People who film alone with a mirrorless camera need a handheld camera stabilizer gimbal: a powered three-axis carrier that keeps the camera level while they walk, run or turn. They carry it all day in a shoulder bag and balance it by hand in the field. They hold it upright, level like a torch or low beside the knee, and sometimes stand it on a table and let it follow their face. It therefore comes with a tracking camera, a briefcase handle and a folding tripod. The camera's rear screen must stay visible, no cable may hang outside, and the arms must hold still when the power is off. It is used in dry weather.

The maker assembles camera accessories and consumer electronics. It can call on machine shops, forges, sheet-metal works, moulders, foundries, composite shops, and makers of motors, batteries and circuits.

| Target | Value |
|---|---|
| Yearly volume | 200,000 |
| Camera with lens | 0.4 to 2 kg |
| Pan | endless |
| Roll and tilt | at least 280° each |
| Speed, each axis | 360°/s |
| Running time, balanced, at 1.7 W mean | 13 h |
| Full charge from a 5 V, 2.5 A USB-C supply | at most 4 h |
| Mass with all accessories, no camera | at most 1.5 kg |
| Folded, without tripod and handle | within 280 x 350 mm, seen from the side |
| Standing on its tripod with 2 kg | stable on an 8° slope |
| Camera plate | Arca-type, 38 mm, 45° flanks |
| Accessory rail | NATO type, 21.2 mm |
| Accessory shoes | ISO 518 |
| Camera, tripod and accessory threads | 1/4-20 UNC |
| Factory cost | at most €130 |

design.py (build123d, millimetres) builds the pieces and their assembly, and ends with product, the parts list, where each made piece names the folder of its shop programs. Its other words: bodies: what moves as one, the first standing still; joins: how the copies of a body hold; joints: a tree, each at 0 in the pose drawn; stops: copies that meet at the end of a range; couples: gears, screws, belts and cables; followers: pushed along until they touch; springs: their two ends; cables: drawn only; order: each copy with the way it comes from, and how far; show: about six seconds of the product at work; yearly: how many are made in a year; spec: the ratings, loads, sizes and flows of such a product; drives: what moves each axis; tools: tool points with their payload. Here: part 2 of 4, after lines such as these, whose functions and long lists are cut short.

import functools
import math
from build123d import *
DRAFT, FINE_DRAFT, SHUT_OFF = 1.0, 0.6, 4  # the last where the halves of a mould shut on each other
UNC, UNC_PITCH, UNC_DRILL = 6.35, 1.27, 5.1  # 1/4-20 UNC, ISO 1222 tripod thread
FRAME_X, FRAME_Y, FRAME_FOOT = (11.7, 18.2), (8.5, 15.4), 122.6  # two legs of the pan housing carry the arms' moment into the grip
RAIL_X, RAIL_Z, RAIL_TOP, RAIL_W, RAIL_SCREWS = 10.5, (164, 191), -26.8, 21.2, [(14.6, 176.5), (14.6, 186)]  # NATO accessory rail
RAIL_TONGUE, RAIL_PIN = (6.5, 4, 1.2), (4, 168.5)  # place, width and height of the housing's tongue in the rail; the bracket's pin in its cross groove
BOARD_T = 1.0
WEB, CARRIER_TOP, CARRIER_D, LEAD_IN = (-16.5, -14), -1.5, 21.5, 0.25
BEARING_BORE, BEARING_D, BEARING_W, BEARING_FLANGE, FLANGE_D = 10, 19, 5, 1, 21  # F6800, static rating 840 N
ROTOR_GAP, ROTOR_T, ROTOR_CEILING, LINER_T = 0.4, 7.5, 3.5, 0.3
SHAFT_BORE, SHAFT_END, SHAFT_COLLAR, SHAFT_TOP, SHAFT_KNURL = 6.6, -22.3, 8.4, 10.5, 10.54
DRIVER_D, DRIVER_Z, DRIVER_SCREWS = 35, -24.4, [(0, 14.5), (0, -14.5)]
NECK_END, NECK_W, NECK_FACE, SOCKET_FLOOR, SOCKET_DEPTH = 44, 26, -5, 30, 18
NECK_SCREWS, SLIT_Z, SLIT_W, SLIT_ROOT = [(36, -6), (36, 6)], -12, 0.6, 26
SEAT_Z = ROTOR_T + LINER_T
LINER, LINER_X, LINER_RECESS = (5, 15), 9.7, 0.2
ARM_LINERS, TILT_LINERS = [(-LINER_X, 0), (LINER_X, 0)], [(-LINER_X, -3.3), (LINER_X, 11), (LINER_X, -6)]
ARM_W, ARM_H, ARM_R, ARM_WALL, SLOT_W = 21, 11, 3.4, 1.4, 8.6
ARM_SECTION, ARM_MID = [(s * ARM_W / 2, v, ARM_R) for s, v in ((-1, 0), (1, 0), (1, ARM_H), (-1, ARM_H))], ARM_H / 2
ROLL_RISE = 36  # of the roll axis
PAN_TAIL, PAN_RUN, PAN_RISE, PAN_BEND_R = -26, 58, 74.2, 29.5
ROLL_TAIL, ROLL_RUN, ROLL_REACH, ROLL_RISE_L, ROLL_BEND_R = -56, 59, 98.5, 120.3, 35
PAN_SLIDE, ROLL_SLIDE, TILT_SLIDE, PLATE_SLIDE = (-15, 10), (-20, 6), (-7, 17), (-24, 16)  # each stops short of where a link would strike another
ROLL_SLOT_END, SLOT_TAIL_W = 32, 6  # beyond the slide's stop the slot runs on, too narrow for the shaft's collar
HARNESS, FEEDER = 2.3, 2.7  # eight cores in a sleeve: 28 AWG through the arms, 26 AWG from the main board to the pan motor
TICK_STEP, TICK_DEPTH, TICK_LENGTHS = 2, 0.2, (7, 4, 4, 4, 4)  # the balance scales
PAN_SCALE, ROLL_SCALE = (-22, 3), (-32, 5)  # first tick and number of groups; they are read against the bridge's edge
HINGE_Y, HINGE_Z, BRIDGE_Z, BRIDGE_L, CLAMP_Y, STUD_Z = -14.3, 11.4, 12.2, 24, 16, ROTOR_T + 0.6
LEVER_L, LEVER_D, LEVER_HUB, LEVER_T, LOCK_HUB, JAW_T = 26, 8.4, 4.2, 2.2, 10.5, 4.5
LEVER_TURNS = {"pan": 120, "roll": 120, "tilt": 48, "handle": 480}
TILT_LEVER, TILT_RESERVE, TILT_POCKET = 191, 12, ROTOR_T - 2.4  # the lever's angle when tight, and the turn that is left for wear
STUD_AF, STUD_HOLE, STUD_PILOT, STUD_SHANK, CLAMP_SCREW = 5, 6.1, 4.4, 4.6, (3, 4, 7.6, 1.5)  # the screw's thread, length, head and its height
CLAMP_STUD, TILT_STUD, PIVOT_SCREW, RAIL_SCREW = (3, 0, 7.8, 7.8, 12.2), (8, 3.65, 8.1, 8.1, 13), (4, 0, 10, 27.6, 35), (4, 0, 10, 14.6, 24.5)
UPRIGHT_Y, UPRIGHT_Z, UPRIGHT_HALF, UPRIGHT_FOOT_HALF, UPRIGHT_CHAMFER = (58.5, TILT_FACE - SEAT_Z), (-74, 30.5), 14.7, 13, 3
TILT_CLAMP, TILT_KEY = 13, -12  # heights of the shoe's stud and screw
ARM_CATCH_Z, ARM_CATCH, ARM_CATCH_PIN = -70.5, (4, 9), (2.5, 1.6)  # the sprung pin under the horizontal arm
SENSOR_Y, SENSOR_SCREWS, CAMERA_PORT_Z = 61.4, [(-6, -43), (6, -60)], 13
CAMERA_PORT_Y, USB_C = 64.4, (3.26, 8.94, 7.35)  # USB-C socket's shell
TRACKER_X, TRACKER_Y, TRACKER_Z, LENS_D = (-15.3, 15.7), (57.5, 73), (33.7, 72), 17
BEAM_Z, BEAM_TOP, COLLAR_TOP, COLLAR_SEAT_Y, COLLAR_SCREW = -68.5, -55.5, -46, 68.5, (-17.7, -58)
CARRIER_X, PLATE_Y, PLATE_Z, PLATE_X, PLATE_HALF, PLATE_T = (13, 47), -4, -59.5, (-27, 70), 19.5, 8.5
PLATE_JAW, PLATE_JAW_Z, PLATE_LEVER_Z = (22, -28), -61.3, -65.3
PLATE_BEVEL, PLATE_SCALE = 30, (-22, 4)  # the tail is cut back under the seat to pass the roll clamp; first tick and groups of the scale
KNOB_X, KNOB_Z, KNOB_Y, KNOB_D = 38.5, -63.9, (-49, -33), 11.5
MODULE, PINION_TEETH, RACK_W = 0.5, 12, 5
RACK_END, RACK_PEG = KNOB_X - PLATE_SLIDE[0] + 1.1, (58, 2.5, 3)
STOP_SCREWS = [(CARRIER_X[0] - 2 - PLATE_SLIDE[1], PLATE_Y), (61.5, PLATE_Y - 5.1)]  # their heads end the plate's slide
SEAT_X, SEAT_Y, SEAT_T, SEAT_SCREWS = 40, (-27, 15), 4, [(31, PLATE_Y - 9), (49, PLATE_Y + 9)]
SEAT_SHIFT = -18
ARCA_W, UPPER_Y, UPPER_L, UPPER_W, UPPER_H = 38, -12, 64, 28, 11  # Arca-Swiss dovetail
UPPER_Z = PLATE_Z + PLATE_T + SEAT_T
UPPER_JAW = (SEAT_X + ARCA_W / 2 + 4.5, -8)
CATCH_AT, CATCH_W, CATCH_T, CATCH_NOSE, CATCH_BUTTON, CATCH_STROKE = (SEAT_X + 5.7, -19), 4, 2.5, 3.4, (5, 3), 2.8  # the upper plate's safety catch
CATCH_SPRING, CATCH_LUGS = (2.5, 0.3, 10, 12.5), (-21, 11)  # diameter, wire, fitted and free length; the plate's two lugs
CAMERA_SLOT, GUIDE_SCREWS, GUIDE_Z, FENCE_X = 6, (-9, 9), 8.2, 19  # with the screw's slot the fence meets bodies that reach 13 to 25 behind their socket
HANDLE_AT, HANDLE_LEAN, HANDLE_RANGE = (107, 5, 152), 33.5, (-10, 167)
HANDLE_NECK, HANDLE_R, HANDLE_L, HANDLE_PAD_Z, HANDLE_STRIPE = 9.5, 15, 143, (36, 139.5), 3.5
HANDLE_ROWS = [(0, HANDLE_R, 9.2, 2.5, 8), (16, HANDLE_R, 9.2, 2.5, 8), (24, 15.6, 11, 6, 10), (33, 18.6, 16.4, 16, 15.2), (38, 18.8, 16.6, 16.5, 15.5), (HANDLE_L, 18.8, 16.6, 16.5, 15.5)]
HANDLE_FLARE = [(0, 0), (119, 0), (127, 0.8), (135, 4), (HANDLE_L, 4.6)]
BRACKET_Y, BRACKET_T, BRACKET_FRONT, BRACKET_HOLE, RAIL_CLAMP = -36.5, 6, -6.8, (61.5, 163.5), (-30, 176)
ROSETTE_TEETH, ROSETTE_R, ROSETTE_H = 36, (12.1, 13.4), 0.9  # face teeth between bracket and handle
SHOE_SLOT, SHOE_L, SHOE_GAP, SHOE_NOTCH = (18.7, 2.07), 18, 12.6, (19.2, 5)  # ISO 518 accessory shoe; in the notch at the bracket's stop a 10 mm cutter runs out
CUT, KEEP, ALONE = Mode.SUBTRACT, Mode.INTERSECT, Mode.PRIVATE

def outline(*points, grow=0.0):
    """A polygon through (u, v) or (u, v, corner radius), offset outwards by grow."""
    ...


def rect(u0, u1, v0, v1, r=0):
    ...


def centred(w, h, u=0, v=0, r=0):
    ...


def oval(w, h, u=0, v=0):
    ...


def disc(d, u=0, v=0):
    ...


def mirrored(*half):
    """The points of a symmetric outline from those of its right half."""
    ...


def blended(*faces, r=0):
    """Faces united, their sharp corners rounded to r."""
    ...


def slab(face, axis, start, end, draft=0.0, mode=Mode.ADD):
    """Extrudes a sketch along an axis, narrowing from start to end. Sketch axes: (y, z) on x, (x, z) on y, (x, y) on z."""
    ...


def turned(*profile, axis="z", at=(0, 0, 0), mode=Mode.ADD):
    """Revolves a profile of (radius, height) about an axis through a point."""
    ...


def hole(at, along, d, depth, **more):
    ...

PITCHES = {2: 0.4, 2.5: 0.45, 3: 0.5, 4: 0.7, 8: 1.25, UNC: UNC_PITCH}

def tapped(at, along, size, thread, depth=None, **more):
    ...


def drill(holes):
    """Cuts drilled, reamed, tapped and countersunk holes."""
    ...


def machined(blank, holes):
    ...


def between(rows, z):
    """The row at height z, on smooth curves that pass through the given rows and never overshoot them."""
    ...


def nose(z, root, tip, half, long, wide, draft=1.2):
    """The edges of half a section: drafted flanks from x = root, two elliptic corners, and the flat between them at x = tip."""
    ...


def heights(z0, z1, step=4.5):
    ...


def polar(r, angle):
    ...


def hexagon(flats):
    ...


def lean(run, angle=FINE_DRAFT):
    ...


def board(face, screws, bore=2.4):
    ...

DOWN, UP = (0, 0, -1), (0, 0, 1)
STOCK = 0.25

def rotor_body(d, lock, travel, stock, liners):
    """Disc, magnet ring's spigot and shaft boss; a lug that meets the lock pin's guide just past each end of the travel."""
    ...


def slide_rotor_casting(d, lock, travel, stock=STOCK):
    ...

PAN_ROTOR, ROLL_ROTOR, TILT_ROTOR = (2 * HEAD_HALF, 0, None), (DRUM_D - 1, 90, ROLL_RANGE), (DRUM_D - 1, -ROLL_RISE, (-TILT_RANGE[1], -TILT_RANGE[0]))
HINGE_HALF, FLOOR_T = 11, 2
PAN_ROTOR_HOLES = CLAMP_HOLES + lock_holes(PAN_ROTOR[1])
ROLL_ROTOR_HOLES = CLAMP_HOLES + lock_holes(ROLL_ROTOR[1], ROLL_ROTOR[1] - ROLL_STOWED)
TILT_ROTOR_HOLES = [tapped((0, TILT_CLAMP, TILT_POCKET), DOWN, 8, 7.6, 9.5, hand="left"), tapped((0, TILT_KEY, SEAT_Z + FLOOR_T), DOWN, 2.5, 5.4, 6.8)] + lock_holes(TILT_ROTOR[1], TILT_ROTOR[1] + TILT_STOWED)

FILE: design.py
def make_pan_rotor():
    return machined(slide_rotor_casting(*PAN_ROTOR, 0), PAN_ROTOR_HOLES)


def make_roll_rotor():
    return machined(slide_rotor_casting(*ROLL_ROTOR, 0), ROLL_ROTOR_HOLES)


def tilt_rotor_casting(stock=STOCK):  # y points up the upright arm, x to the rear
    flank = lambda angle, side: [tuple(Vector(0, TILT_CLAMP) + Vector(polar(2.9, angle + side * 90)) + Vector(polar(run, angle)))[:2] for run in (0, 1.4 * LEVER_L)]
    swing = outline(*flank(TILT_LEVER - LEVER_TURNS["tilt"], -1), *flank(TILT_LEVER + TILT_RESERVE, 1)[::-1])
    with BuildPart() as rotor:
        rotor_body(*TILT_ROTOR, stock, TILT_LINERS)
        slab(disc(7, 0, TILT_KEY), "z", ROTOR_CEILING + 0.5, 1.5, 2)
        slab(oval(11.6, 11.2, 0, TILT_CLAMP - 0.6), "z", ROTOR_CEILING + 0.5, ROTOR_GAP, 2)
        slab(oval(SHAFT_COLLAR, 9, 0, TILT_KEY), "z", ROTOR_T, SEAT_Z + FLOOR_T)  # runs in the upright's slot
        for pocket in (swing, disc(LEVER_D + 0.7, 0, TILT_CLAMP)):
            slab(pocket, "z", ROTOR_T + 0.1, TILT_POCKET, DRAFT, CUT)
    return rotor.part


def make_tilt_rotor():
    return machined(tilt_rotor_casting(0), TILT_ROTOR_HOLES)


NUT_Z = WEB[0] - BEARING_FLANGE - 0.5
SHAFT_THREAD = (NUT_Z - 2.2, NUT_Z + 0.9)
SHAFT_PROFILE = [(4.2, SHAFT_END), (4.49, SHAFT_END + 0.3), (4.49, SHAFT_THREAD[0] - 0.5), (4.99, SHAFT_THREAD[0]), (4.99, -0.6), (SHAFT_KNURL / 2, -0.2), (SHAFT_KNURL / 2, ROTOR_T - 1.5),
                 (6.5, ROTOR_T - 1.5), (6.5, ROTOR_T - 0.1), (SHAFT_COLLAR / 2, ROTOR_T - 0.1), (SHAFT_COLLAR / 2, SHAFT_TOP - 0.3), (SHAFT_COLLAR / 2 - 0.3, SHAFT_TOP)]


def make_shaft():  # hollow for the harness; its collar is the stop of the arm's slide
    with BuildPart() as shaft:
        turned((SHAFT_BORE / 2, SHAFT_END), *SHAFT_PROFILE, (SHAFT_BORE / 2, SHAFT_TOP))
    return shaft.part


DRIVER_BORE, DRIVER_NOTCH, DRIVER_PLUGS = 6.6, 15.5, (7.7, -9.3)


def make_driver_board():  # its parts face the motor
    corners = [rect(FRAME_X[0] - 0.4, 25, s * (FRAME_Y[0] - 0.4), s * 25, 1) for s in (-1, 1)]  # room for the pan housing's legs
    return board(disc(DRIVER_D).cut(disc(DRIVER_BORE), rect(DRIVER_NOTCH, 20, -20, 20), *corners).face(), DRIVER_SCREWS, 2.2)


# ---------------------------------------------------------------- arms and clamps
PAN_MOVES = [(PAN_RUN - PAN_TAIL, 90 - ROLL_RISE), (PAN_RISE - SOCKET_FLOOR, 0)]  # length to the next corner, and the turn there
ROLL_MOVES = [(ROLL_RUN - ROLL_TAIL, 45), ((ROLL_REACH - ROLL_RUN) * math.sqrt(2), 45), (ROLL_RISE_L - (ROLL_REACH - ROLL_RUN) - SOCKET_FLOOR, 0)]
PAN_ARM, ROLL_ARM = (PAN_TAIL, PAN_MOVES, PAN_BEND_R, PAN_SLIDE, PAN_SCALE, None), (ROLL_TAIL, ROLL_MOVES, ROLL_BEND_R, ROLL_SLIDE, ROLL_SCALE, ROLL_SLOT_END)


def arm_runs(arm):
    """Each straight's length and the bend after it."""
    moves, radius = arm[1:3]
    cuts = [0] + [lean(radius, turn / 2) for _, turn in moves]
    return [(length - cuts[i] - cuts[i + 1], turn) for i, (length, turn) in enumerate(moves)]


def arm_frames(arm):
    """The frames at both ends of each straight: x along the arm, z towards the inside of its bends."""
    place, frames = Pos(arm[0], 0, 0), []
    for length, turn in arm_runs(arm):
        frames.append((place, place * Pos(length, 0, 0)))
        place = frames[-1][1] * Pos(0, 0, arm[2]) * Rot(0, -turn, 0) * Pos(0, 0, -arm[2])
    return frames


def housing_on(arm):
    return arm_frames(arm)[-1][1] * Pos(SOCKET_FLOOR, 0, SOCKET_DEPTH) * Rot(0, 0, 180)


def point(place, *at):
    return [round(v, 7) for v in (place * Pos(*at)).position]


def heading(place, *way):
    return [round(v, 9) for v in (place * Pos(*way)).position - place.position]


def arm_holes(arm):
    return [hole(point(housing_on(arm), x, y, -SOCKET_DEPTH), heading(housing_on(arm), *UP), 2.9, 12) for x, y in NECK_SCREWS]


def arm_slot(arm):
    """The centres of the slot's ends."""
    play = (SLOT_W - SHAFT_COLLAR) / 2
    return -arm[3][1] + play, -arm[3][0] - play


def tick(x, z, length):
    return slab(outline((x - 2 * TICK_DEPTH, z + TICK_DEPTH), (x, z - TICK_DEPTH), (x + 2 * TICK_DEPTH, z + TICK_DEPTH)), "y", -length / 2, length / 2, mode=ALONE)


def bent_arm(arm):
    section = (outline(*ARM_SECTION) - outline(*ARM_SECTION, grow=-ARM_WALL)).face().moved(Plane.YZ.location)
    (x0, x1), (first, groups), slot_end = arm_slot(arm), *arm[4:]
    with BuildPart() as tube:
        for (start, end), (length, turn) in zip(arm_frames(arm), arm_runs(arm)):
            add(Solid.extrude(section, (length, 0, 0)).moved(start))
            if turn:
                add(Solid.revolve(section, turn, Axis((0, 0, arm[2]), (0, -1, 0))).moved(end))
        slab(oval(x1 - x0 + SLOT_W, SLOT_W, (x0 + x1) / 2), "z", -1, ARM_WALL + 0.5, mode=CUT)
        if slot_end:
            slab(oval(slot_end, SLOT_TAIL_W, slot_end / 2), "z", -1, ARM_WALL + 0.5, mode=CUT)
        for k, length in enumerate(TICK_LENGTHS * groups):
            add(tick(first + k * TICK_STEP, ARM_H, length), mode=CUT)
        drill(arm_holes(arm))
    return tube.part


def make_pan_arm():
    return bent_arm(PAN_ARM)


def make_roll_arm():
    return bent_arm(ROLL_ARM)


def make_arm_cap():
    with BuildPart() as cap:
        slab(outline(*ARM_SECTION), "x", 0, -1.6, 12)
        slab(outline(*ARM_SECTION, grow=-ARM_WALL - 0.05), "x", 0, 3)
        slab(outline(*ARM_SECTION, grow=-ARM_WALL - 1.2), "x", 3, 0, DRAFT, CUT)
    return cap.part


def make_arm_grommet():  # grips the harness where it leaves the arm
    with BuildPart() as grommet:
        slab(outline(*ARM_SECTION, grow=0.15 - ARM_WALL), "x", 0, -4)
        slab(disc(HARNESS, 0, ARM_MID), "x", 0, -4, mode=CUT)
    return grommet.part


def make_liner():  # glide film under each slide
    with BuildPart() as liner:
        slab(centred(*LINER, r=1.5), "z", 0, LINER_T + LINER_RECESS)
    return liner.part


BRIDGE_BOSS = STUD_Z + CLAMP_STUD[2]
BRIDGE_HOLES = [hole((-6.3, HINGE_Y, HINGE_Z), (1, 0, 0), 2.55, 13.5)]


def arm_room(grow=0.0, flare=0.35):
    return outline(*[(u + math.copysign(flare * (v == 0) + 0.1, u) * bool(u), v + SEAT_Z, r) for u, v, r in ARM_SECTION], grow=grow)


def bridge_casting():
    half, top = BRIDGE_L / 2, SEAT_Z + 14.7
    with BuildPart() as bridge:
        slab(outline(*mirrored((6.35, HINGE_Y - 3.2, 1), (6.35, -9.3), (half, -9.3, 0.6), (half, 13, 3))), "z", BRIDGE_Z, top, DRAFT)
        slab(outline((-19, BRIDGE_Z), (13.4, BRIDGE_Z), (12.9, SEAT_Z + 11, 3), (8.5, SEAT_Z + 14, 4), (0, top, 30), (-9, SEAT_Z + 14, 4), (-14, SEAT_Z + 11, 4), (-19, BRIDGE_Z + 0.3)), "x", -15, 15, mode=KEEP)
        slab(rect(-6.35, 6.35, HINGE_Y - 3.2, HINGE_Y + 3.1, 1), "z", BRIDGE_Z, HINGE_Z - 2.7, 2)
        slab(outline(*mirrored((half - 0.1, 9), (half - 0.1, 14.5, 3), (3.5, CLAMP_Y + 5.4, 5))), "z", BRIDGE_Z, BRIDGE_Z + 2, 2)
        slab(oval(10, 12, 0, CLAMP_Y - 1), "z", BRIDGE_Z, BRIDGE_BOSS, 2)
        slab(arm_room(), "x", -15, 15, mode=CUT)
        slab(disc(CLAMP_SCREW[2] + 0.6, 0, CLAMP_Y), "z", top, BRIDGE_BOSS, DRAFT, CUT)
        slab(disc(STUD_HOLE + 0.2, 0, CLAMP_Y), "z", BRIDGE_Z, BRIDGE_BOSS, DRAFT, CUT)
    return bridge.part


def make_bridge():
    return machined(bridge_casting(), BRIDGE_HOLES)


def twelve_points(hub):
    """The lever's bore: two hexagons, half a step apart."""
    flats = STUD_AF + 0.08 + 2 * lean(hub)
    star = outline(*[polar(flats / 2 / math.cos(math.radians(15 if k % 2 else 30)), 15 * k) for k in range(24)])
    return Solid.make_loft([star.outer_wire(), star.outer_wire().scale((STUD_AF + 0.08) / flats, about=(0, 0, 0)).translate((0, 0, hub))], True)


def make_clamp_lever():
    with BuildPart() as lever:
        slab(outline((0, -2.6), (LEVER_L, -1.7, 1), (LEVER_L, 1.7, 1), (0, 2.6)), "z", 0, 7.4, 1.5)
        slab(outline((-5, 0), (LEVER_L + 1, 0), (LEVER_L + 1, 7), (LEVER_L - 3.6, 7, 1.2), (LEVER_L - 4.8, LEVER_T, 1), (-5, LEVER_T)), "y", -5, 5, mode=KEEP)
        slab(disc(LEVER_D), "z", 0, LEVER_HUB, 1.5)
        add(twelve_points(LEVER_HUB), mode=CUT)
    return lever.part


LOCK_ARM_Z = 5.8  # the hub stands out so far that the rail's lever turns all round in front of the head


def make_lock_lever():
    with BuildPart() as lever:
        slab(blended(disc(10.5), outline((0, -2.4), (12, -2.2), (14, -3), (17.5, -3, 1.5), (17.5, 3, 1.5), (14, 3), (12, 2.2), (0, 2.4))), "z", LOCK_ARM_Z, LOCK_HUB, 2)
        slab(disc(10.5), "z", LOCK_ARM_Z, 0, 2)
        add(twelve_points(LOCK_HUB), mode=CUT)
    return lever.part


STUD_HOLES = [tapped((0, 0, 0), DOWN, CLAMP_SCREW[0], CLAMP_SCREW[1] + 0.8, CLAMP_SCREW[1] + 1.6)]


def thread_start(size):
    """A rolled thread ends one pitch short of a shoulder."""
    return size[3] + PITCHES[size[0]] * (size[0] < STUD_AF)


def stud(size):  # the origin is on the end that takes the lever's screw
    thread, pilot, flats, shank, length = size
    with BuildPart() as piece:
        slab(hexagon(STUD_AF), "z", -pilot, -flats)
        for d, top, low in ((STUD_PILOT, 0, pilot), (STUD_SHANK, flats, shank), (thread - 0.65 * PITCHES[thread], shank, thread_start(size)), (thread, thread_start(size), length)):
            if low > top:
                slab(disc(d), "z", -top, -low)
        drill(STUD_HOLES)
    return piece.part


def make_clamp_stud():
    return stud(CLAMP_STUD)


def make_tilt_stud():  # left-hand thread, so that the lever opens upwards; at the end of that swing the hexagon's end meets the shoe and eases it off the arm's floor
    return stud(TILT_STUD)


def make_pivot_screw():
    return stud(PIVOT_SCREW)


def make_rail_screw():
    return stud(RAIL_SCREW)


CAP_SOCKET = (2, 1.1)  # across flats, depth


def make_clamp_screw():  # tight on a stud's end, with thread lock; its head keeps the lever on and carries the clamp's force
    thread, length, head, high = CLAMP_SCREW
    pitch = PITCHES[thread]
    with BuildPart() as screw:
        turned((0, high), (head / 2 - 0.4, high), (head / 2, high - 0.4), (head / 2, 0), (thread / 2 - 0.325 * pitch, 0), (thread / 2 - 0.325 * pitch, -pitch), (thread / 2, -pitch), (thread / 2, -length), (0, -length))
        slab(hexagon(CAP_SOCKET[0]), "z", high, high - CAP_SOCKET[1], mode=CUT)
    return screw.part


# ---------------------------------------------------------------- upright arm and tracking camera
UPRIGHT_MID = sum(UPRIGHT_Y) / 2
UPRIGHT_FLOOR = UPRIGHT_Y[1] - FLOOR_T
UPRIGHT_ROOM = (UPRIGHT_Z[0] + 6.8, UPRIGHT_Z[1] - 5.4)
COVER_SPAN = (-10.9, 10.9, UPRIGHT_ROOM[0] - 0.6, UPRIGHT_ROOM[1] + 0.9)
COVER_GATE = (6, 5, 0.6)  # place and width of the cover's gate, and the room for its vestige, behind the horizontal arm's collar
SHOE_PLAN = (-8.5, 8.5, TILT_KEY - 4, TILT_CLAMP + 4)
SHOE_TRACK = (-8.7, 8.7, SHOE_PLAN[2] - TILT_SLIDE[1], SHOE_PLAN[3] - TILT_SLIDE[0])  # milled, with the arm's back, to 2 +-0.02
DOCK_PEG, PEG_D, DOCK_SCREW_Z, LEAD_BUSH = 8.3, 4.5, UPRIGHT_Z[1] - 2.7, 6
UPRIGHT_HOLES = [tapped((x, SENSOR_Y + BOARD_T, z), (0, 1, 0), 2, 4.6) for x, z in SENSOR_SCREWS]
UPRIGHT_HOLES += [hole((x, UPRIGHT_MID, UPRIGHT_Z[1]), DOWN, d + 0.1, 6) for x, d in ((-DOCK_PEG, PEG_D), (0, LEAD_BUSH), (DOCK_PEG, PEG_D))]  # the middle one passes the dock's plug
UPRIGHT_HOLES += [tapped((s * UPRIGHT_HALF, UPRIGHT_MID, DOCK_SCREW_Z), (-s, 0, 0), 2, 5.4, 6.2, countersink=4.7) for s in (-1, 1)]
UPRIGHT_HOLES += [hole((0, UPRIGHT_Y[0], ARM_CATCH_Z), (0, 1, 0), ARM_CATCH[0] - 0.2, ARM_CATCH[1] + 0.6, ream=ARM_CATCH[0] + 0.03), hole((UPRIGHT_HALF, CAMERA_PORT_Y + 4.4, CAMERA_PORT_Z), (-1, 0, 0), 1.5, 2)]


def camera_port(reach=0):
    return slab(oval(USB_C[0] + 0.1, USB_C[1] + 0.1, CAMERA_PORT_Y, CAMERA_PORT_Z), "x", 9.8, UPRIGHT_HALF + 1 + reach, mode=ALONE)


def upright_slot():
    """For the shaft's collar, the stud and the rotor's key; it widens towards the back."""
    top, low = TILT_CLAMP + LEVER_D / 2 - TILT_SLIDE[0], TILT_KEY - 4.5 - TILT_SLIDE[1]
    draft = 3
    flare = 2 * lean(FLOOR_T + 0.5, draft)
    return slab(oval(SLOT_W + flare, top - low + flare, 0, (top + low) / 2), "y", UPRIGHT_Y[1] + 0.5, UPRIGHT_FLOOR - 0.5, draft, ALONE)


def upright_casting(stock=STOCK):
    (y0, y1), (z0, z1), foot = UPRIGHT_Y, UPRIGHT_Z, UPRIGHT_FOOT_HALF
    with BuildPart() as arm:
        slab(outline(*mirrored((foot, z0, 1), (foot, 0), (UPRIGHT_HALF, 4), (UPRIGHT_HALF, z1 + lean(6.8), 0.8))), "y", y0, y1 + stock, FINE_DRAFT)
        for s in (-1, 1):  # the dovetail's flanks, on which the horizontal arm is clamped
            slab(outline((s * (foot - UPRIGHT_CHAMFER - 1), y1 + 1), (s * (foot + 3), y1 + 1), (s * (foot + 3), y1 - UPRIGHT_CHAMFER - 3)), "z", z0 - 1, 0, mode=CUT)
            slab(outline((s * (UPRIGHT_HALF - 2.2), y1 + 1), (s * (UPRIGHT_HALF + 1), y1 + 1), (s * (UPRIGHT_HALF + 1), y1 - 2.2)), "z", 0, z1 + 1, mode=CUT)
        x, wide, room = COVER_GATE
        for recess in (rect(*COVER_SPAN, 1.8), centred(wide + 1, 2 * room, x, COVER_SPAN[2], 0.5)):
            slab(recess, "y", y0, y0 + 1.1, DRAFT, CUT)
        slab(rect(-10.1, 10.1, *UPRIGHT_ROOM, 1), "y", y0, UPRIGHT_FLOOR + 0.2, DRAFT, CUT)
        slab(rect(*SHOE_TRACK, 3), "y", UPRIGHT_FLOOR + 0.3, UPRIGHT_FLOOR - stock, 10)
        for x, z in SENSOR_SCREWS:
            slab(disc(4.8, x, z), "y", UPRIGHT_FLOOR + 0.5, SENSOR_Y + BOARD_T, 1.5)
        add(upright_slot(), mode=CUT)
        add(camera_port(), mode=CUT)
    return arm.part


def make_upright_arm():
    return machined(upright_casting(0), UPRIGHT_HOLES)


def make_upright_cover():
    x0, x1, z0, z1 = COVER_SPAN
    with BuildPart() as cover:
        slab(rect(x0 + 0.1, x1 - 0.1, z0 + 0.1, z1 - 0.1, 1.7), "y", UPRIGHT_Y[0] + 1.1, UPRIGHT_Y[0], 3)
    return cover.part


SHOE_T = 3.5
SHOE_HOLES = [hole((0, TILT_CLAMP, 0), UP, STUD_PILOT + 0.2, SHOE_T + 1)]


def shoe_casting():  # inside the upright arm: the lever's stud draws it against the arm's floor
    with BuildPart() as shoe:
        slab(rect(*SHOE_PLAN, 2), "z", 0, SHOE_T, 1.5)
        for s in (-1, 1):  # relieved, so that only the lever's end grips
            slab(rect(s * 4, s * 10, TILT_KEY - 5, TILT_CLAMP - 7), "z", 0, 0.2, mode=CUT)
        slab(disc(SHAFT_COLLAR + 0.4), "z", 0, SHOE_T, 1.5, CUT)
        turned((0, 0), (1.35, 0), (1.35, SHOE_T - 1.5), (2.85, SHOE_T), (0, SHOE_T), at=(0, TILT_KEY, 0), mode=CUT)
    return shoe.part


def make_slide_shoe():
    return machined(shoe_casting(), SHOE_HOLES)


SENSOR_OUTLINE = mirrored((9.6, UPRIGHT_ROOM[0] + 0.7, 1), (9.6, UPRIGHT_ROOM[1] - 3.1, 1))  # the leads of dock and camera port pass round its top


def make_sensor_board():  # its top side faces +y, so that its x runs against the arm's
    return board(outline(*SENSOR_OUTLINE), [(-x, z) for x, z in SENSOR_SCREWS], 2.2)


DOCK_MAGNETS, DOCK_KEY = (-8, 8), (6, 1.6, 4, UPRIGHT_MID + 4.3)  # the key is off centre, so that the tracker goes on one way only
DOCK_Z, LEDGE_X, LEDGE_Z = UPRIGHT_Z[1] + 0.12, UPRIGHT_HALF - 1.8, UPRIGHT_Z[1] + 2.1
DOCK_HOLES = [hole((s * (DOCK_PEG + PEG_D / 2), UPRIGHT_MID, DOCK_SCREW_Z), (-s, 0, 0), 2.1, PEG_D + 0.5) for s in (-1, 1)]


def dock_moulding():
    z0, z1 = DOCK_Z, TRACKER_Z[0]
    with BuildPart() as dock:
        slab(rect(-UPRIGHT_HALF, UPRIGHT_HALF, *UPRIGHT_Y, 1.2), "z", z0, z1, FINE_DRAFT)
        for s in (-1, 1):  # the latches ride down a chamfer and hook under a ledge at each end
            notch = [(LEDGE_X - 0.9, z0), (LEDGE_X - 0.9, LEDGE_Z), (LEDGE_X, LEDGE_Z), (LEDGE_X, z1 - 0.7), (LEDGE_X - 0.35, z1), (UPRIGHT_HALF + 1, z1), (UPRIGHT_HALF + 1, z0)]
            slab(outline(*[(s * u, v) for u, v in notch]), "y", UPRIGHT_MID - 4.5, UPRIGHT_MID + 4.5, mode=CUT)
            slab(disc(PEG_D, s * DOCK_PEG, UPRIGHT_MID), "z", z0, DOCK_SCREW_Z - 2.4, FINE_DRAFT)
        slab(centred(*DOCK_KEY, 0.5), "z", z1, z1 + 1.2, 5)
        for x in DOCK_MAGNETS:
            slab(disc(4.05, x, UPRIGHT_MID), "z", z1, z1 - 1.5, mode=CUT)
        slab(centred(8.05, 3.05, 0, UPRIGHT_MID), "z", z0, z1, mode=CUT)
    return dock.part


def make_dock():
    return machined(dock_moulding(), DOCK_HOLES)


LENS_AT = (sum(TRACKER_Y) / 2, TRACKER_Z[1] - LENS_D / 2 - 0.3)
LID_Y = TRACKER_Y[0] + 1.2
TRACKER_BOARD_Y, TRACKER_PORT_Z, TRACKER_LIGHT_Z, LANYARD_Z = 63.2, 58, 65.1, (66.2, 69.1)
LATCH_TOP, TRACKER_POSTS = TRACKER_Z[0] + 11, [(-10, 39.5), (10, 39.5), (10, 67.5)]
LATCH_GAP = 0.7  # above each latch; the vestige of its gate stands in it


def tracker_cores(way, reach=0):
    """What the shell's three slides form: lens and latch seats (-1), port and latch seats (1), contacts, magnets and keyway (0)."""
    x = TRACKER_X[way > 0]
    out = x + way * (1 + reach)
    if not way:
        z = TRACKER_Z[0]
        keyway = centred(DOCK_KEY[0] + 0.15, DOCK_KEY[1] + 0.15, *DOCK_KEY[2:], 0.5)
        return [slab(face, "z", z + deep, z - 1 - reach, mode=ALONE) for face, deep in [(centred(8.05, 3.05, 0, UPRIGHT_MID), 2.6), (keyway, 1.35), *[(disc(4.05, u, UPRIGHT_MID), 1.5) for u in DOCK_MAGNETS]]]
    seat = slab(rect(UPRIGHT_MID - 4.4, UPRIGHT_MID + 4.4, TRACKER_Z[0] - 1, LATCH_TOP + LATCH_GAP, 1.2), "x", way * (UPRIGHT_HALF - 1.2), out, mode=ALONE)
    small = [slab(face, "x", x - 2, out, mode=ALONE) for face in (disc(1.4, UPRIGHT_MID + 0.5, TRACKER_LIGHT_Z), *[centred(2.8, 1.8, LID_Y + 2.5, z, 0.5) for z in LANYARD_Z])]
    return [seat, slab(disc(9.1, *LENS_AT) if way < 0 else centred(3.7, 9.4, TRACKER_BOARD_Y + BOARD_T + 1.65, TRACKER_PORT_Z, 0.5), "x", x - way * 3.3, out, mode=ALONE)] + small * (way > 0)


def make_tracker_shell():
    (x0, x1), (z0, z1) = TRACKER_X, TRACKER_Z
    with BuildPart() as shell:
        slab(rect(x0, x1, z0 - 0.08, z1, 1.8), "y", LID_Y, TRACKER_Y[1], FINE_DRAFT)
        fillet(shell.faces().sort_by(Axis.Y)[-1].edges(), 0.9)
        swell = turned((0, x0 + 0.2), (LENS_D / 2 - 0.3, x0 + 0.2), (LENS_D / 2, x0 + 0.6), (LENS_D / 2 - 1.2, x0 + 12), (0, x0 + 12), axis="x", at=(0, *LENS_AT), mode=ALONE)
        add(swell & slab(rect(x0, x1, z0, z1), "y", TRACKER_Y[1] - 1.2, TRACKER_Y[1] + 2, mode=ALONE))  # the lens barrel runs out into the outer face
        for s in (-1, 1):
            slab(disc(1, s * 12.4, z0 + 4.3), "y", TRACKER_Y[1], TRACKER_Y[1] - 0.6, 2, CUT)
        corners = [(-12.3, z0 + 2.5), (12.3, z0 + 2.5), (12.3, LATCH_TOP + 1.5), (x1 - 1.4, LATCH_TOP + 3), (x1 - 1.4, z1 - 1.4), (x0 + 1.4, z1 - 1.4), (x0 + 1.4, LATCH_TOP + 3), (-12.3, LATCH_TOP + 1.5)]
        room = slab(outline(*[(*corner, 0.9) for corner in corners]), "y", LID_Y, TRACKER_Y[1] - 1.3, FINE_DRAFT, ALONE)
        add(room.fillet(0.7, room.faces().sort_by(Axis.Y)[-1].edges()), mode=CUT)
        for x, z in TRACKER_POSTS:
            slab(disc(2.6, x, z), "y", TRACKER_Y[1] - 1, TRACKER_BOARD_Y + BOARD_T, DRAFT)
        for way in (-1, 0, 1):
            for core in tracker_cores(way):
                add(core, mode=CUT)
    return shell.part


def make_tracker_lid():
    with BuildPart() as lid:
        slab(rect(*TRACKER_X, TRACKER_Z[0], TRACKER_Z[1], 1.8), "y", LID_Y, TRACKER_Y[0], 25)
        slab(rect(-12, 12, TRACKER_Z[0] + 2.7, TRACKER_Z[1] - 1.7, 1), "y", LID_Y, LID_Y + 1, DRAFT)
        slab(rect(-11, 11, TRACKER_Z[0] + 3.7, TRACKER_Z[1] - 2.7, 0.5), "y", LID_Y + 1, LID_Y, DRAFT, CUT)
    return lid.part


def make_lens_ring():  # z points forwards from the shell's face
    with BuildPart() as bezel:
        turned((4.5, 0), (LENS_D / 2, 0), (LENS_D / 2 - 0.05, 3, 0.5), (7.5, 3), (7.5, 1.8), (4.5, 1.8))
    return bezel.part


BARB, BARB_LEAD = 0.7, 25


def make_latch():
    face, ledge, low = UPRIGHT_HALF - 1.2, LEDGE_X + 0.05, DOCK_Z + 0.05
    tip = (ledge - BARB, low + BARB / lean(1, BARB_LEAD))
    with BuildPart() as latch:
        slab(outline((face, LATCH_TOP), (face + 2.1, LATCH_TOP, 0.6), (face + 2.1, LATCH_TOP - 2.5), (face + 1.5, LATCH_TOP - 3), (face + 1.3, low, 0.4), (ledge, low), tip,
                     (ledge, LEDGE_Z), (ledge, TRACKER_Z[0] - 0.4), (face + 0.3, TRACKER_Z[0]), (face + 0.3, LATCH_TOP - 3.5), (face, LATCH_TOP - 3.5)), "y", -4.1, 4.1)
    return latch.part


TRACKER_OUTLINE = [(-11, 37, 1), (11.8, 37, 1), (11.8, 49.5, 1), (14.1, 51, 1), (14.1, 69.8, 1), (-2, 69.8, 1), (-2, 56.5, 1), (-11, 56.5, 1)]

def make_tracker_board():  # its x runs against the shell's
    return board(outline(*[(-u, v, r) for u, v, r in TRACKER_OUTLINE]), [])


# ---------------------------------------------------------------- horizontal arm and plates
def toe(u, v, way=1):
    """Points of a jaw's section: its heel rests on the base and its toe on a 45 degree flank."""
    return [(-4.5, u), (-3.2, u), (-3.2, u + 0.5), (3.5 if u else 4, u + 0.5)] + ([(3.5, 0)] if u else []) + [(6.7, 3.2), (6.7, v - 0.6), (6.1, v), (-3.7, v), (-4.5, v - 0.8)]


JAW_L = 17
CLAMP_JAW, PLATE_JAW_SECTION = toe(0, JAW_T), toe(PLATE_JAW_Z - PLATE_Z, 4.8)
CLAMP_JAW_HOLES = [hole((0, 0, JAW_T), DOWN, STUD_HOLE, JAW_T + 1)]
PLATE_JAW_HOLES = [tapped((0, 0, PLATE_JAW_Z - PLATE_Z + 0.5), UP, 3, 7.3, 8.3)]


def jaw(section, holes):
    with BuildPart() as piece:
        slab(outline(*section), "y", -JAW_L / 2, JAW_L / 2)
        drill(holes)
    return piece.part


def make_clamp_jaw():
    return jaw(CLAMP_JAW, CLAMP_JAW_HOLES)


def make_plate_jaw():
    return jaw(PLATE_JAW_SECTION, PLATE_JAW_HOLES)


CARRIER_Y = (KNOB_Y[1], 21.5)
FLANK = UPRIGHT_Y[1] + UPRIGHT_FOOT_HALF - UPRIGHT_CHAMFER  # x + y on the upright's rear flank
COLLAR_CHANNEL = [(-13.2, UPRIGHT_Y[0]), (13.2, UPRIGHT_Y[0]), (13.2, FLANK - 13.2), (FLANK - 74, 74), (-26, 74), (-26, COLLAR_SEAT_Y), (-13.2, COLLAR_SEAT_Y)]
BEAM_BOSS = (19.5, 49, -62, 11)  # face, centre and diameter of the boss behind the collar
LIP_Y = PLATE_Y + PLATE_HALF + 1  # foot of the fixed 45 degree lip
BEAM_HOLES = [tapped((COLLAR_SCREW[0], COLLAR_SEAT_Y, COLLAR_SCREW[1]), (0, -1, 0), 3, 4.6, 5.4), hole((*PLATE_JAW, PLATE_LEVER_Z), UP, STUD_HOLE, 5), hole((*BEAM_BOSS[:2], BEAM_BOSS[2]), (-1, 0, 0), 3, 1.5), hole((CARRIER_X[0], -14, -64), (1, 0, 0), 3, 0.6),
              hole((KNOB_X, CARRIER_Y[0], KNOB_Z), (0, 1, 0), 7.1, 34), hole((KNOB_X, CARRIER_Y[1], KNOB_Z), (0, -1, 0), 4.1, 21)]


def lever_relief():
    """Under the plate's jaw, for its lever."""
    return slab(rect(CARRIER_X[0] - 2, PLATE_JAW[0] + 6.2, -38, PLATE_JAW[1] + 4.8), "z", BEAM_Z, PLATE_LEVER_Z, SHUT_OFF, ALONE)


def beam_casting(stock=STOCK):
    x0, x1 = CARRIER_X
    plan = outline((-23.5, COLLAR_SEAT_Y + 0.6, 0.5), (-23.5, 61.2, 2.5), (-17.2, 60.2, 2), (-17, 42, 12), (x0, 8, 8), (x0, CARRIER_Y[0], 1), (x1, CARRIER_Y[0], 2), (x1, CARRIER_Y[1], 4), (33, CARRIER_Y[1], 6), (17, 43, 12), (17, 72, 2), (9, 72), (9, COLLAR_SEAT_Y + 0.6))
    with BuildPart() as beam:
        slab(plan, "z", BEAM_Z, COLLAR_TOP, FINE_DRAFT)
        floor = PLATE_Z + stock
        side = [(76, BEAM_Z), (76, COLLAR_TOP - 1), (53.5, COLLAR_TOP - 0.01, 2), (51.5, BEAM_TOP, 6.5), (LIP_Y - 4, BEAM_TOP)]
        side += [(LIP_Y - 4.1, floor)] if stock else [(LIP_Y, floor)]
        slab(outline(*side, (-36, floor), (-36, BEAM_Z)), "x", -30, 50, mode=KEEP)
        slab(outline(*COLLAR_CHANNEL, grow=-1.6 * stock), "z", COLLAR_TOP + 1, BEAM_Z, FINE_DRAFT if stock else 0, CUT)
        slab(rect(x0 - 2, PLATE_JAW[0] + JAW_L / 2 + 0.4, -38, PLATE_JAW[1] + 3.9), "z", PLATE_Z + 1, PLATE_JAW_Z, FINE_DRAFT, CUT)
        slab(rect(0, 50, PLATE_Y - RACK_W / 2 - 0.4, PLATE_Y + RACK_W / 2 + 0.4), "z", PLATE_Z + 1, PLATE_Z - 2.3, mode=CUT)
        slab(rect(STOP_SCREWS[1][0] - 2 + PLATE_SLIDE[0], 50, STOP_SCREWS[1][1] - 2.4, PLATE_Y), "z", PLATE_Z + 1, PLATE_Z - 1.9, mode=CUT)  # the rear stop screw's run
        face, y, z, d = BEAM_BOSS
        boss = slab(outline((y - d / 2 - 0.1, BEAM_Z), (y + d / 2 + 0.1, BEAM_Z), (y + d / 2, z + d / 2, d / 2 - 0.1), (y - d / 2, z + d / 2, d / 2 - 0.1)), "x", 16, face + 1, mode=ALONE)
        add(boss & slab(rect(10, face + 0.07, 30, 70), "z", BEAM_Z, BEAM_TOP, FINE_DRAFT, ALONE))
        add(lever_relief(), mode=CUT)
        for pocket, top in ((((-14.5, 53, 2), (-14.5, 43.5, 2), (-2, 30, 2), (14.2, 43, 2), (14.2, 53, 2)), BEAM_TOP - 2.2), (((-0.3, 28.2, 2), (9, 18.6, 2), (30.5, 20.5, 1.5), (15.6, 41, 2)), BEAM_TOP - 2.2),
                            (((x0 + 2.4, 1.5, 1.5), (32, 1.5), (34, 4.5), (x1 - 2.4, 4.5, 1.5), (x1 - 2.4, 16.5, 1.5), (x0 + 2.4, 16.5, 1.5)), PLATE_Z - 2), (((x0 + 2.4, -21.5, 1.5), (32.5, -21.5, 1.5), (32.5, -0.5, 1.5), (x0 + 2.4, -0.5, 1.5)), PLATE_Z - 4.2),
                            (((34, -27, 1.5), (x1 - 2.4, -27, 1.5), (x1 - 2.4, -13.5, 1.5), (34, -13.5, 1.5)), PLATE_Z - 2)):
            slab(outline(*pocket), "z", BEAM_Z, top, 2, CUT)
    return beam.part


def make_horizontal_arm():
    return machined(beam_casting(0), BEAM_HOLES)


PLATE_SECTION = [(PLATE_Y + u, PLATE_Z + v) for u, v in mirrored((RACK_W / 2 + 0.05, 2), (RACK_W / 2 + 0.05, 0), (PLATE_HALF, 0), (PLATE_HALF, 1), (PLATE_HALF - 4.6, 5.6), (16.6, 6), (16.6, PLATE_T - 0.4), (16.2, PLATE_T))]
PLATE_HOLES = [tapped((*STOP_SCREWS[0], PLATE_Z + 2), UP, 2, 3.6, 4.8), tapped((*STOP_SCREWS[1], PLATE_Z), UP, 2, 6.6, 7.3), hole((RACK_PEG[0], PLATE_Y, PLATE_Z + 2), UP, RACK_PEG[1], RACK_PEG[2] + 0.5)]
PLATE_HOLES += [tapped((x + shift, y, PLATE_Z + PLATE_T), DOWN, 3, 5.2, 6) for x, y in SEAT_SCREWS for shift in (0, SEAT_SHIFT)]


PLATE_FLANK = Pos(0, PLATE_Y - PLATE_HALF + 1.5, PLATE_Z + 2.5) * Rot(45, 0, 0)  # the middle of the scale, on the dovetail's flank
PLATE_TICKS = [length / 2 for length in TICK_LENGTHS]


def make_lower_plate():
    tail, top = PLATE_X[1], PLATE_Z + PLATE_T
    with BuildPart() as plate:
        slab(outline(*PLATE_SECTION), "x", *PLATE_X)
        slab(outline((tail, top), (tail - lean(PLATE_T, PLATE_BEVEL), PLATE_Z), (tail, PLATE_Z)), "y", -30, 30, mode=CUT)
        add([tick(PLATE_SCALE[0] + k * TICK_STEP, 0, length).moved(PLATE_FLANK) for k, length in enumerate(PLATE_TICKS * PLATE_SCALE[1])], mode=CUT)
        drill(PLATE_HOLES)
    return plate.part


PITCH = math.pi * MODULE
PITCH_Z = KNOB_Z + MODULE * PINION_TEETH / 2
BACKLASH = 0.1


def make_rack():  # held in the plate's groove by the front stop screw and a pressed peg
    tip, root, slope = PITCH_Z - MODULE, PITCH_Z + 1.25 * MODULE, lean(1, 20)
    with BuildPart() as rack:
        slab(rect(STOP_SCREWS[0][0] - 2.8, RACK_END, PLATE_Y - RACK_W / 2, PLATE_Y + RACK_W / 2), "z", PLATE_Z + 2, tip, FINE_DRAFT)
        for k in range(-13, 17):
            x, half = KNOB_X + k * PITCH, PITCH / 4 + BACKLASH / 4
            slab(outline((x - half - slope * MODULE, tip), (x + half + slope * MODULE, tip), (x + half - slope * 1.25 * MODULE, root), (x - half + slope * 1.25 * MODULE, root)), "y", PLATE_Y - 4, PLATE_Y + 4, mode=CUT)
        slab(disc(2.2, *STOP_SCREWS[0]), "z", PLATE_Z + 2, tip, mode=CUT)
        slab(disc(RACK_PEG[1] + 0.09, RACK_PEG[0], PLATE_Y), "z", PLATE_Z + 2, PLATE_Z + 2 + RACK_PEG[2], FINE_DRAFT)
    return rack.part


PINION_Y = (PLATE_Y - 2.5, PLATE_Y + 2.5)
CLIP_Y = CARRIER_Y[1] + 0.1
KNOB_PROFILE = [(KNOB_D / 2 - 0.5, KNOB_Y[0]), (KNOB_D / 2, KNOB_Y[0] + 0.5), (KNOB_D / 2, KNOB_Y[1] - 0.6), (KNOB_D / 2 - 0.5, KNOB_Y[1] - 0.1), (3.5, KNOB_Y[1] - 0.1), (3.5, PINION_Y[1]), (2, PINION_Y[1]), (2, CLIP_Y), (1.6, CLIP_Y), (1.6, CLIP_Y + 0.7), (2, CLIP_Y + 0.7), (2, CLIP_Y + 1.8)]
KNOB_HOLES = [hole((0, KNOB_Y[0], 0), (0, 1, 0), 8, 3)]
KNOB_RELIEF = (PINION_Y[0] - 5, PINION_Y[0])


def pinion_face():
    pitch_r = MODULE * PINION_TEETH / 2
    base, root = pitch_r * math.cos(math.radians(20)), pitch_r - 1.25 * MODULE
    involute = lambda r: math.degrees(math.tan(math.acos(base / r)) - math.acos(base / r))
    half = lambda r: math.degrees((PITCH / 2 - BACKLASH) / (2 * pitch_r)) + involute(pitch_r) - involute(max(r, base))
    radii, edges = [base + (pitch_r + MODULE - base) * k / 3 for k in range(4)], []
    for tooth in range(PINION_TEETH):
        at, step = 90 + tooth * 360 / PINION_TEETH, 360 / PINION_TEETH
        rise, fall = [polar(r, at - half(r)) for r in radii], [polar(r, at + half(r)) for r in reversed(radii)]
        edges += [Edge.make_line(polar(root, at - half(root)), rise[0]), Edge.make_spline([Vector(p) for p in rise]), Edge.make_line(rise[-1], fall[0]), Edge.make_spline([Vector(p) for p in fall]),
                  Edge.make_line(fall[-1], polar(root, at + half(root))), Edge.make_line(polar(root, at + half(root)), polar(root, at + step - half(root)))]
    return Face(Wire(edges))


def make_balance_knob():  # knob, shaft and pinion in one, along y; its anodised journals run in grease
    with BuildPart() as knob:
        turned((0, KNOB_Y[0]), *KNOB_PROFILE, (0, KNOB_PROFILE[-1][1]), axis="y")
        turned((2.2, KNOB_RELIEF[0]), (4, KNOB_RELIEF[0]), (4, PINION_Y[1]), (2.2, PINION_Y[1]), axis="y", mode=CUT)
        slab(pinion_face(), "y", *PINION_Y)
        drill(KNOB_HOLES)
    return knob.part


SEAT_FRONT = SEAT_X - ARCA_W / 2 - 1
SEAT_SECTION = [(SEAT_FRONT - 2.5, UPPER_Z - SEAT_T), (UPPER_JAW[0] + 5, UPPER_Z - SEAT_T), (UPPER_JAW[0] + 5, UPPER_Z), (SEAT_FRONT, UPPER_Z), (SEAT_FRONT + 3.6, UPPER_Z + 3.6), (SEAT_FRONT + 3.6, UPPER_Z + 4.6), (SEAT_FRONT - 0.5, UPPER_Z + 4.6), (SEAT_FRONT - 2.5, UPPER_Z + 2.6)]
SEAT_HOLES = [hole((x, y, UPPER_Z), DOWN, 3.2, SEAT_T + 1, countersink=7) for x, y in SEAT_SCREWS] + [tapped((*UPPER_JAW, UPPER_Z), DOWN, 3, SEAT_T + 1, SEAT_T + 2)]


SEAT_BACK, CATCH_Z, CATCH_TAIL = UPPER_JAW[0] + 5, UPPER_Z - SEAT_T + 0.1 + CATCH_T, CATCH_AT[0] - 2.7
CATCH_CORNER = 1.5
# The catch's room, milled from below: each pocket's front end, rear end, width and ceiling
CATCH_ROOM = [(CATCH_TAIL - CATCH_SPRING[2] - 0.15, SEAT_BACK + 3, CATCH_W + 0.2, CATCH_Z + 0.2),
              (CATCH_AT[0] - CATCH_NOSE / 2 - CATCH_STROKE - 0.1, CATCH_AT[0] + CATCH_NOSE / 2, CATCH_NOSE + 0.2, UPPER_Z + 0.5),
              (SEAT_BACK - CATCH_STROKE - 1, SEAT_BACK + 3, CATCH_BUTTON[0] + 0.4, UPPER_Z + 0.5)]


def make_plate_seat():
    with BuildPart() as seat:
        slab(outline(*SEAT_SECTION), "y", *SEAT_Y)
        for x0, x1, wide, ceiling in CATCH_ROOM:
            slab(rect(x0, x1, CATCH_AT[1] - wide / 2, CATCH_AT[1] + wide / 2, CATCH_CORNER), "z", UPPER_Z - SEAT_T, ceiling, mode=CUT)
        drill(SEAT_HOLES)
    return seat.part


def make_plate_catch():  # slides between seat and lower plate; its nose stands in the way of the upper plate's lugs until the button is pressed
    back, (d, proud) = SEAT_BACK - CATCH_AT[0], CATCH_BUTTON
    with BuildPart() as catch:
        slab(rect(CATCH_TAIL - CATCH_AT[0], back + 1, -CATCH_W / 2, CATCH_W / 2), "z", 0, -CATCH_T, DRAFT)
        slab(disc(CATCH_NOSE), "z", 0, UPPER_Z + 1.9 - CATCH_Z, DRAFT)
        turned((0, back), (d / 2, back + 0.1), (d / 2, back + proud - 0.2, 0.6), (0, back + proud), axis="x")
    return catch.part


UPPER_HOLES = [tapped((UPPER_W / 2, y, GUIDE_Z), (-1, 0, 0), 2, 4.2, 4.9) for y in GUIDE_SCREWS]
PLATE_PAD, PLATE_PAD_Y, CAMERA_BOSS, UPPER_CEILING = (23, 21), 18, 4, UPPER_H - 2.6
WAIST_D, WAIST_L, CAMERA_SCREW_L = 4.2, 1.7, 9.5  # an O-ring on the camera screw's waist keeps it in the plate
PLATE_KEY, KEY_BLADE, KEY_Y = (26, 4, 1.5), (9, 9), 5  # the bar; the blade at its end, which is stowed in a slot of the plate's front
BLADE_Y = KEY_Y + (PLATE_KEY[0] - KEY_BLADE[0]) / 2
KEY_MAGNETS = [(-7.2, BLADE_Y + y) for y in (-2.2, 2.2)]


def key_slot(reach=0):
    return slab(rect(BLADE_Y - KEY_BLADE[0] / 2 - 0.15, BLADE_Y + KEY_BLADE[0] / 2 + 0.15, UPPER_CEILING - PLATE_KEY[2] - 0.15, UPPER_CEILING), "x", -9.1, -UPPER_W / 2 - 1 - reach, mode=ALONE)


def upper_casting():
    half, end, seat = ARCA_W / 2, UPPER_L / 2, UPPER_H - CAMERA_BOSS
    with BuildPart() as plate:
        slab(outline(*mirrored((UPPER_W / 2 + 1.2, -end, 1), (half, 9 - end, 3), (half, end - 9, 3), (UPPER_W / 2 + 1.2, end, 1))), "z", 0, UPPER_H, DRAFT)
        slab(outline(*mirrored((7.5, 2.2), (7.7, -1), (half + 2, -1), (UPPER_W / 2 + 0.1, half + 0.9 - UPPER_W / 2), (UPPER_W / 2, UPPER_H - 0.5), (UPPER_W / 2 - 0.5, UPPER_H))), "y", -end - 1, end + 1, mode=KEEP)
        slab(centred(2 * CAMERA_SLOT + 11.8, 12.2, r=5), "z", 0, seat, 2, CUT)
        for y in CATCH_LUGS:  # a square face that the catch's nose meets, and a ramp that lets the plate in
            s = math.copysign(1, y)
            slab(rect(-9.5, 7.7, s * 7.6, s * 29, 1), "z", 0, UPPER_CEILING, 2, CUT)
            slab(outline((9.4, y), (4.7, y), (4.7, y + s), (8.2, y + s * 7.1), (9.4, y + s * 7.1)), "z", UPPER_CEILING + 0.3, 0, DRAFT)
        slab(oval(2 * CAMERA_SLOT + 6.7, 6.7), "z", seat, UPPER_H - WAIST_L, 2, CUT)
        slab(oval(2 * CAMERA_SLOT + 8, 8), "z", UPPER_H, UPPER_H - WAIST_L, 3, CUT)
        for s in (-1, 1):
            slab(centred(PLATE_PAD[0] + 0.3, PLATE_PAD[1] + 0.3, 0, s * PLATE_PAD_Y, 2), "z", UPPER_H, UPPER_H - 0.5, mode=CUT)
        for at in KEY_MAGNETS:
            slab(disc(3.1, *at), "z", UPPER_CEILING, UPPER_CEILING + 1, DRAFT, CUT)
        add(key_slot(), mode=CUT)
    return plate.part


def make_upper_plate():
    return machined(upper_casting(), UPPER_HOLES)


def make_plate_pad():
    with BuildPart() as pad:
        slab(centred(*PLATE_PAD, r=2), "z", 0, 1.5)
    return pad.part


GUIDE_T, GUIDE_SHELF, FENCE = 2.5, (2.2, 3.6), FENCE_X - UPPER_W / 2
GUIDE_SIDE = [(-3, 0), (GUIDE_SHELF[1] - 0.1, 0), (GUIDE_SHELF[1], FENCE), (9, FENCE), (9, FENCE + GUIDE_T), (GUIDE_SHELF[0] + 0.1, FENCE + GUIDE_T), (GUIDE_SHELF[0], GUIDE_T), (-3, GUIDE_T)]


def make_camera_guide():  # a shelf just under the pads' level, and behind it a fence for the camera's back; z points to the rear
    with BuildPart() as guide:
        slab(outline(*mirrored((12.5, -2.4, 1), (12.5, 7.5, 1), (8, 7.5, 1), (5, 5.7, 3))), "z", 0, FENCE + GUIDE_T, DRAFT)
        slab(outline(*GUIDE_SIDE), "x", -14, 14, mode=KEEP)
        for y in GUIDE_SCREWS:
            slab(disc(2.2, y), "z", 0, GUIDE_T, mode=CUT)
    return guide.part


KEY_SIZE = (PLATE_KEY[0], PLATE_KEY[1] + KEY_BLADE[1])
KEY_OUTLINE = [(u - KEY_SIZE[0] / 2, v - KEY_SIZE[1] / 2, 1) for u, v in ((0, 0), (KEY_SIZE[0], 0), KEY_SIZE, (KEY_SIZE[0] - KEY_BLADE[0], KEY_SIZE[1]), (KEY_SIZE[0] - KEY_BLADE[0], PLATE_KEY[1]), (0, PLATE_KEY[1]))]


def make_plate_key():  # the driver for the camera screw: the blade reaches its slot, and the bar is the lever
    with BuildPart() as key:
        slab(outline(*KEY_OUTLINE), "z", 0, PLATE_KEY[2])
    return key.part


# ---------------------------------------------------------------- briefcase handle
DISC_Y, DISC_T = HANDLE_AT[1] - HANDLE_NECK - 1, 8.5
PIVOT_BOSS_Y, PIVOT_BOSS_D = DISC_Y + 0.5, 8.8  # stands proud of the disc, so that a floor stays under the pivot's thread
BRACKET_OUTER = [(BRACKET_FRONT, BRACKET_Y), (76.5, BRACKET_Y), (91, DISC_Y - DISC_T), (130, DISC_Y - DISC_T)]
BRACKET_HOLES = [tapped((BRACKET_FRONT, *RAIL_CLAMP), (1, 0, 0), 4, 10.3, 11.4), tapped((BRACKET_HOLE[0], BRACKET_Y + 0.6, BRACKET_HOLE[1]), (0, 1, 0), UNC, BRACKET_T + 2, BRACKET_T + 4, countersink=8),
                 tapped((HANDLE_AT[0], PIVOT_BOSS_Y, HANDLE_AT[2]), (0, -1, 0), 4, 6.1, 7.2), hole((RAIL_PIN[0], RAIL_TOP, RAIL_PIN[1]), (0, -1, 0), 2.8, 7.1, ream=2.98)]
RAIL_LIP = (RAIL_X + RAIL_W / 2 + 1.8, 4.6)  # foot and height of the fixed 45 degree lip
SHOE_X, BRACKET_TOP = 11, 191
SHOE_Z = BRACKET_TOP - SHOE_L


def rosette(y, way):
    """Teeth with 30 degree flanks on a face at y, round the y axis; they mesh half way across the gap."""
    def section(h):
        share = math.pi / 2 / ROSETTE_TEETH + (lean(1, 30) * (0.5 - h) - 0.04) / ROSETTE_R[1]
        r0, r1 = ROSETTE_R[0] + 0.1 * h, ROSETTE_R[1] - 0.1 * h
        return Wire.make_polygon([(r, y + way * h, s * r * share) for r, s in ((r0, -1), (r1, -1), (r1, 1), (r0, 1))])

    tooth = Solid.make_loft([section(0), section(ROSETTE_H)], True)
    return [tooth.rotate(Axis.Y, 360 * k / ROSETTE_TEETH) for k in range(ROSETTE_TEETH)]


def bracket_shoe(reach=0):
    """The slot under the shoe's lips, milled parallel from the mouth into the cast notch."""
    return slab(centred(*SHOE_SLOT, SHOE_X, BRACKET_Y + 2.5), "z", SHOE_Z + 1, BRACKET_TOP + 1 + reach, mode=ALONE)


def bracket_core(reach=0):
    pocket = rect(7.5, 23.5, BRACKET_Y + 2.2, RAIL_TOP - 2.2, 1.5)
    return slab(pocket, "z", 159, SHOE_Z - 2, 2, ALONE) + slab(pocket, "z", 159, 158 - reach, mode=ALONE)


def bracket_casting(stock=STOCK):
    x, _, z = HANDLE_AT
    inner, (foot, high) = BRACKET_Y + BRACKET_T, RAIL_LIP
    side = blended(outline((BRACKET_FRONT - 1, 161, 6), (35, 160, 30), (73, 150, 20), (x - 6, z - 13), (x + 4, z + 13), (76, 171, 10), (55, 177, 20), (26, BRACKET_TOP, 6), (BRACKET_FRONT - 1, BRACKET_TOP, 9)), disc(2 * HANDLE_R + 0.8, x, z))
    lip = [(foot - high, RAIL_TOP + high)] + ([(foot - high - 0.1, RAIL_TOP + stock), (BRACKET_FRONT + 0.1, RAIL_TOP + stock)] if stock else [(foot, RAIL_TOP), (BRACKET_FRONT + 0.1, RAIL_TOP)])
    with BuildPart() as bracket:
        slab(side, "y", BRACKET_Y, DISC_Y, DRAFT)
        slab(outline(*BRACKET_OUTER, (130, DISC_Y), (89, DISC_Y), (72.5, inner, 3), (foot + 2.8, inner), (foot + 2.3, RAIL_TOP + high), *lip), "z", 130, 200, mode=KEEP)
        slab(outline((26, 184.5, 2), (52, 172.8, 3), (50, 160.5, 3), (26, 166, 2)), "y", inner + 1, BRACKET_Y, DRAFT, CUT)
        slab(rect(SHOE_X - SHOE_GAP / 2, SHOE_X + SHOE_GAP / 2, SHOE_Z + 1, 195, 1), "y", BRACKET_Y, BRACKET_Y + 2, mode=CUT)
        wide, long = SHOE_NOTCH
        slab(rect(SHOE_X - wide / 2, SHOE_X + wide / 2, SHOE_Z, SHOE_Z + long, 0.5), "y", BRACKET_Y, BRACKET_Y + 3.6, DRAFT, CUT)
        add(bracket_core(), mode=CUT)
        if not stock:
            add(bracket_shoe(), mode=CUT)
        for pocket in (rect(-4.4, 0.8, 164, 172, 1), rect(-4.4, -0.4, 180, 185, 1)):
            slab(pocket, "y", RAIL_TOP + 1, BRACKET_Y + 2.5, 2, CUT)
        slab(disc(15, *BRACKET_HOLE), "y", BRACKET_Y, BRACKET_Y + 0.6, 10, CUT)
        for angle in (0, 90, 180, 270):  # locating holes round the accessory thread
            slab(disc(2.6, *[a + b for a, b in zip(BRACKET_HOLE, polar(7.5, angle - 14))]), "y", BRACKET_Y, BRACKET_Y + 2.5, 2, CUT)
        turned((PIVOT_BOSS_D / 2, DISC_Y), (12, DISC_Y), (11.7, DISC_Y - 5.5), (4.7, DISC_Y - 5.5), axis="y", at=(x, 0, z), mode=CUT)
        slab(disc(PIVOT_BOSS_D, x, z), "y", DISC_Y, PIVOT_BOSS_Y, 3)
        add([tooth.rotate(Axis.Y, HANDLE_LEAN + 180 / ROSETTE_TEETH).translate((x, 0, z)) for tooth in rosette(DISC_Y, 1)])
    return bracket.part


def make_handle_bracket():
    return machined(bracket_casting(0), BRACKET_HOLES)


RAIL_JAW_X = BRACKET_FRONT - 5


def make_rail_jaw():
    edge = RAIL_X - RAIL_W / 2
    y, z = RAIL_CLAMP
    with BuildPart() as piece:
        slab(rect(BRACKET_Y + 0.5, RAIL_TOP + 4.6, z - 13, z + 12, 3), "x", RAIL_JAW_X, edge + 3, DRAFT)
        slab(outline((RAIL_JAW_X, BRACKET_Y), (BRACKET_FRONT - 0.1, BRACKET_Y), (BRACKET_FRONT - 0.1, BRACKET_Y + 1.5), (BRACKET_FRONT - 0.5, BRACKET_Y + 1.5), (BRACKET_FRONT - 0.5, RAIL_TOP + 0.15), (edge - 1.5, RAIL_TOP + 0.3), (edge + 2.8, RAIL_TOP + 4.6), (RAIL_JAW_X, RAIL_TOP + 4.6)), "z", 150, 200, mode=KEEP)
        slab(disc(5, y, z), "x", BRACKET_FRONT, RAIL_JAW_X, DRAFT, CUT)
    return piece.part


def handle_side(z, inset, way):
    half, wide, long, corner = between(HANDLE_ROWS, z)
    flare = between(HANDLE_FLARE, z)[0] * (way < 0)
    return nose(z, 0, way * (half - inset + flare), wide - inset, max(long - inset, 1) + flare, max(corner - inset, 1))


def handle_section(z, inset):
    return Wire(handle_side(z, inset, 1) + handle_side(z, inset, -1)[::-1])


@functools.cache
def handle_skin(inset=0.0):
    return Solid.make_loft([handle_section(z, inset) for z in heights(HANDLE_ROWS[0][0] + 20 * inset, HANDLE_L, 3.5)])


def handle_field(way, gap=0.0):
    return slab(rect(way * (HANDLE_STRIPE + gap), way * 30, HANDLE_PAD_Z[0] + gap, HANDLE_PAD_Z[1] - gap, 4), "y", -25, 25, mode=ALONE)


def handle_mouth(inset=0.0):
    return centred(34.6 - 2 * inset, 27.2 - 2 * inset, -1.6, r=12.5 - inset)
